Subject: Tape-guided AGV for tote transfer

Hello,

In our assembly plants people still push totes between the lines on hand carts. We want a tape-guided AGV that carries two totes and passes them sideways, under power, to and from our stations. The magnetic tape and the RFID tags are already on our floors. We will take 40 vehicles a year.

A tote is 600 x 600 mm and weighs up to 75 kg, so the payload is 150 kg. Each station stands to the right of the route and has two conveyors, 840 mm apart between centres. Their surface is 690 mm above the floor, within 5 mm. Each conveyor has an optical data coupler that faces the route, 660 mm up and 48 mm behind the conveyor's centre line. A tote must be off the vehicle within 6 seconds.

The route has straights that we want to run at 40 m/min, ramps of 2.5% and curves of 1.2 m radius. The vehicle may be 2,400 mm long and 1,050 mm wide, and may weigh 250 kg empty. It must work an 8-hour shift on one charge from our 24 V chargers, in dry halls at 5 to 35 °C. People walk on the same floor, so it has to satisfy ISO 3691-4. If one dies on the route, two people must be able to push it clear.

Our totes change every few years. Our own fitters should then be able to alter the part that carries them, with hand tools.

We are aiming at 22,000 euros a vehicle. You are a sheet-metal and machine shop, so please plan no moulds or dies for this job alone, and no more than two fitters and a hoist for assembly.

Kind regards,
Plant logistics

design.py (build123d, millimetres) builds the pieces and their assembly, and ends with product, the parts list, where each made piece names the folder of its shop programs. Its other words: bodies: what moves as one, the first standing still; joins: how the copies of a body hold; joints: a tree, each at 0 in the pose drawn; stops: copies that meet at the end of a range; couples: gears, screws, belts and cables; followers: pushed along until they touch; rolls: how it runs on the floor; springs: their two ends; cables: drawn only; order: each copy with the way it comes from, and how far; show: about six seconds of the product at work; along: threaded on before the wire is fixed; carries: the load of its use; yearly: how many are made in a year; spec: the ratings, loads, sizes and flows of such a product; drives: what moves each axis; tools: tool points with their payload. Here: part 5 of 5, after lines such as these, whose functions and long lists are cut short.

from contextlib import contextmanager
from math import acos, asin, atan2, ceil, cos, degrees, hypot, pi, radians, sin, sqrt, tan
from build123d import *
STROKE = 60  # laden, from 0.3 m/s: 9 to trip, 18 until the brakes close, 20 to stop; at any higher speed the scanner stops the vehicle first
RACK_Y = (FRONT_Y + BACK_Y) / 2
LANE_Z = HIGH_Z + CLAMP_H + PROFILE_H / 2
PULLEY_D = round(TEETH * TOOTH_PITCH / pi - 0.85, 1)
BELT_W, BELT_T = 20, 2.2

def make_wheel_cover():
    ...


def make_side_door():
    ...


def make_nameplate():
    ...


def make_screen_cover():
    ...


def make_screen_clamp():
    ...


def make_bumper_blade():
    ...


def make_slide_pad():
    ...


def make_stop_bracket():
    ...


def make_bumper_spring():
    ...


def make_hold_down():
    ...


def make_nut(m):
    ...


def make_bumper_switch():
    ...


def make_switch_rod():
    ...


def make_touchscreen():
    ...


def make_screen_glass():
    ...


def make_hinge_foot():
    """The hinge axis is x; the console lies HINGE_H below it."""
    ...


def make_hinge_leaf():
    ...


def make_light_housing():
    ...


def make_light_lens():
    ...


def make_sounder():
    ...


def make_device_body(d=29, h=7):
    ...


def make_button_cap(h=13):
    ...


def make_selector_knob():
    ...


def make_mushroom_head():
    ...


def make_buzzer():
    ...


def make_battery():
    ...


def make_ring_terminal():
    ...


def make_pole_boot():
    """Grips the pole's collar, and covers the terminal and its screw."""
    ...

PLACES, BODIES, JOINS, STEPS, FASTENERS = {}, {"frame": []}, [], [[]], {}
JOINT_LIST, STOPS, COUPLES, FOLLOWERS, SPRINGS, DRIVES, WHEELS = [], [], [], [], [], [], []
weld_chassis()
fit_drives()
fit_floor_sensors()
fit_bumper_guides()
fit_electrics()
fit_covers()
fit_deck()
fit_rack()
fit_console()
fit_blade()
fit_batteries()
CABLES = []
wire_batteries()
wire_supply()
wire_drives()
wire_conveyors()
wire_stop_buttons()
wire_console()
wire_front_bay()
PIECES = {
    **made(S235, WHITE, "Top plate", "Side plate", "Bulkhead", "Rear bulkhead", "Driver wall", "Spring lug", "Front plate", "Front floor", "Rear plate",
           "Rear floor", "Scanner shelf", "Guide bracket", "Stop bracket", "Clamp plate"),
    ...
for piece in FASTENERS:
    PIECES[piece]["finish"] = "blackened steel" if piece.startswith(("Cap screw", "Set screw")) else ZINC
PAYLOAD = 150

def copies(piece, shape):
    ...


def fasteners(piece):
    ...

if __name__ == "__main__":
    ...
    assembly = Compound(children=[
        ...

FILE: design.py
        *copies("Selector knob", make_selector_knob()),  # Selector knob
        *copies("Stop body", make_device_body()),  # Stop body
        *copies("Stop head", make_mushroom_head()),  # Stop head
        *copies("Green button body", make_device_body()),  # Green button body
        *copies("Green cap", make_button_cap()),  # Green cap
        *copies("Red button body", make_device_body()),  # Red button body
        *copies("Red cap", make_button_cap()),  # Red cap
        *copies("Yellow button body", make_device_body()),  # Yellow button body
        *copies("Yellow cap", make_button_cap()),  # Yellow cap
        *copies("Buzzer", make_buzzer()),  # Buzzer
        *copies("Touchscreen", make_touchscreen()),  # Touchscreen
        *copies("Screen glass", make_screen_glass()),  # Screen glass
        *copies("Screen clamp", make_screen_clamp()),  # Screen clamp
        *copies("Nameplate", make_nameplate()),  # Nameplate
        *copies("Light housing", make_light_housing()),  # Light housing
        *copies("Light lens", make_light_lens()),  # Light lens
        *copies("Sounder", make_sounder()),  # Sounder
        *copies("Bumper switch", make_bumper_switch()),  # Bumper switch
        *copies("Switch rod", make_switch_rod()),  # Switch rod
        *copies("Thin nut M12", make_nut(12)),  # Thin nut M12
        *copies("Screen cover", make_screen_cover()),  # Screen cover
        *copies("Hinge foot", make_hinge_foot()),  # Hinge foot
        *copies("Hinge leaf", make_hinge_leaf()),  # Hinge leaf
        *copies("Bumper spring", make_bumper_spring()),  # Bumper spring
        *copies("Bumper blade", make_bumper_blade()),  # Bumper blade
        *copies("Stop bracket", make_stop_bracket()),  # Stop bracket
        *copies("Slide pad", make_slide_pad()),  # Slide pad
        *copies("Side door", make_side_door()),  # Side door
        *copies("Wheel cover", make_wheel_cover()),  # Wheel cover
        *copies("Battery", make_battery()),  # Battery
        *copies("Ring terminal", make_ring_terminal()),  # Ring terminal
        *copies("Pole boot", make_pole_boot()),  # Pole boot
        *copies("Hold-down", make_hold_down()),  # Hold-down
        *fasteners("Button screw M10x30"),  # Button screw M10x30
        *fasteners("Button screw M3x20"),  # Button screw M3x20
        *fasteners("Button screw M3x25"),  # Button screw M3x25
        *fasteners("Button screw M3x5"),  # Button screw M3x5
        *fasteners("Button screw M3x6"),  # Button screw M3x6
        *fasteners("Button screw M3x8"),  # Button screw M3x8
        *fasteners("Button screw M4x10"),  # Button screw M4x10
        *fasteners("Button screw M4x12"),  # Button screw M4x12
        *fasteners("Button screw M4x6"),  # Button screw M4x6
        *fasteners("Button screw M4x8"),  # Button screw M4x8
        *fasteners("Button screw M5x12"),  # Button screw M5x12
        *fasteners("Button screw M5x8"),  # Button screw M5x8
        *fasteners("Button screw M6x20"),  # Button screw M6x20
        *fasteners("Button screw M8x20"),  # Button screw M8x20
        *fasteners("Cap screw M10x25"),  # Cap screw M10x25
        *fasteners("Cap screw M3x20"),  # Cap screw M3x20
        *fasteners("Cap screw M4x14"),  # Cap screw M4x14
        *fasteners("Cap screw M4x16"),  # Cap screw M4x16
        *fasteners("Cap screw M4x20"),  # Cap screw M4x20
        *fasteners("Cap screw M4x25"),  # Cap screw M4x25
        *fasteners("Cap screw M4x30"),  # Cap screw M4x30
        *fasteners("Cap screw M4x6"),  # Cap screw M4x6
        *fasteners("Cap screw M4x8"),  # Cap screw M4x8
        *fasteners("Cap screw M5x10"),  # Cap screw M5x10
        *fasteners("Cap screw M5x12"),  # Cap screw M5x12
        *fasteners("Cap screw M5x16"),  # Cap screw M5x16
        *fasteners("Cap screw M5x18"),  # Cap screw M5x18
        *fasteners("Cap screw M5x8"),  # Cap screw M5x8
        *fasteners("Cap screw M6x10"),  # Cap screw M6x10
        *fasteners("Cap screw M6x12"),  # Cap screw M6x12
        *fasteners("Cap screw M6x16"),  # Cap screw M6x16
        *fasteners("Cap screw M6x18"),  # Cap screw M6x18
        *fasteners("Cap screw M6x20"),  # Cap screw M6x20
        *fasteners("Cap screw M6x45"),  # Cap screw M6x45
        *fasteners("Cap screw M6x55"),  # Cap screw M6x55
        *fasteners("Cap screw M6x60"),  # Cap screw M6x60
        *fasteners("Cap screw M8x18"),  # Cap screw M8x18
        *fasteners("Cap screw M8x20"),  # Cap screw M8x20
        *fasteners("Hex bolt M10x100"),  # Hex bolt M10x100
        *fasteners("Hex bolt M5x35"),  # Hex bolt M5x35
        *fasteners("Hex bolt M8x200"),  # Hex bolt M8x200
        *fasteners("Set screw M4x4"),  # Set screw M4x4
        *fasteners("Set screw M4x6"),  # Set screw M4x6
        *fasteners("Set screw M4x8"),  # Set screw M4x8
        *fasteners("Set screw M5x16"),  # Set screw M5x16
        *fasteners("Sunk screw M3x8"),  # Sunk screw M3x8
        *fasteners("Sunk screw M5x16"),  # Sunk screw M5x16
    ])

product = {
    "name": "Tape-guided AGV with pipe rack and side-transfer conveyors",
    "yearly": 40,
    "pieces": PIECES,
    "bodies": BODIES,
    "joins": JOINS,
    "joints": JOINT_LIST,
    "stops": STOPS,
    "couples": COUPLES,
    "followers": FOLLOWERS,
    "springs": SPRINGS,
    "drives": DRIVES,
    "rolls": {"along": [0, -1, 0], "wheels": WHEELS},
    "tools": [{"on": "Lane beam-2", "at": [0, RACK_Y, LANE_Z + PULLEY_D / 2 + BELT_T], "payload_kg": PAYLOAD}],
    "carries": [{"on": [f"Lane beam-{k}" for k in (1, 2, 3, 4)], "newtons": round(PAYLOAD * 9.81)}],
    # Supply, all 24 V DC:
    #   battery rail   2 x 12 V 60 Ah in series, 30 A fuse (holds 45 A for 90 s), cable 2 x 4 mm2, deck plug, isolator, fuse block
    #   drive rail     fuse block: wheel drivers 2 x 10 A (25 A peak); they stay on the battery, which takes their braking current
    #   conveyor rail  fuse block, contactor, rack plug: power stages of the conveyor drivers, 2 x 5 A; dead in travel
    #   charge rail    fuse block (its own 25 A fuse), 2 x 4 mm2, charge socket; dead with the isolator off
    #   control rail   fuse block, converter 100 W, terminal block: PLC, safety relay, safety controller, navigation board, screen, brakes, both scanners,
    #                  and through the rack plug the conveyor drivers' logic with their eyes and couplers; 2.6 A
    # Wheel motors and encoders: their wheel driver, through the rear bulkhead; each encoder goes on to the safety controller.
    # Brakes and their levers' switches: the safety controller, through the front bulkhead.
    # Conveyor motors with Hall sensors, home eyes, edge eyes and optical couplers: their conveyor driver. The vehicle moves only while both edge eyes are clear.
    # Three stop buttons, both bumper switches and the charge socket's switch, each with 2 NC contacts, in two channels: safety relay, reset by hand.
    #   Its own contacts open both torque-off channels of each wheel driver, the brake coils and the contactor, whose mirror contact it checks.
    # Both scanners' protective fields: safety controller, whose outputs lie in series with those contacts. It opens torque-off and brakes at once, without
    #   the PLC, and closes them when the way is clear. Laden at 47 m/min that takes 250 mm; the front field reaches 1,000 ahead of the blade, and is as wide as the rack.
    #   It picks the fields itself from the two wheel speeds: a short one only under 0.3 m/s, where the bumper suffices, and in curves the tail's outer flank.
    #   It trips over 50 m/min, and if the tail swings faster than 0.3 m/s. The warning fields slow the vehicle through the PLC.
    # Transfer: the safety controller closes the contactor only while both wheels stand still. Each coupler meets the station's only when lined up; the
    #   station's "ready and running" is wired to that conveyor driver's enable input, and request, direction and "done" go back the same way.
    # Tape sensor (ribbon), tag reader and sounder: navigation board. Buttons, buzzer, light and screen: PLC, which runs the four drivers over RS-485.
    # The vehicle runs forward only. Tags slow it for curves, to 11 m/min at the least radius, 1 m, where the tail swings out 0.7 m.
    # The console parts at its hub's plug, the rack at its plug and the battery plug.
    "cables": CABLES,
    "order": STEPS[0],
    "show": [
        {"move": {"roll": 400}, "seconds": 2},
        {"move": {"front conveyor": 720, "rear conveyor": 720}, "seconds": 2, "steady": True},
        {"move": {"bumper": STROKE}, "seconds": 0.4},
        {"move": {"bumper": 0}, "seconds": 0.4},
        {"move": {"roll": 800}, "seconds": 2},
    ],
    "spec": {"grams": 202000, "volts": 24, "watts": 140, "run_hours": 8},
}
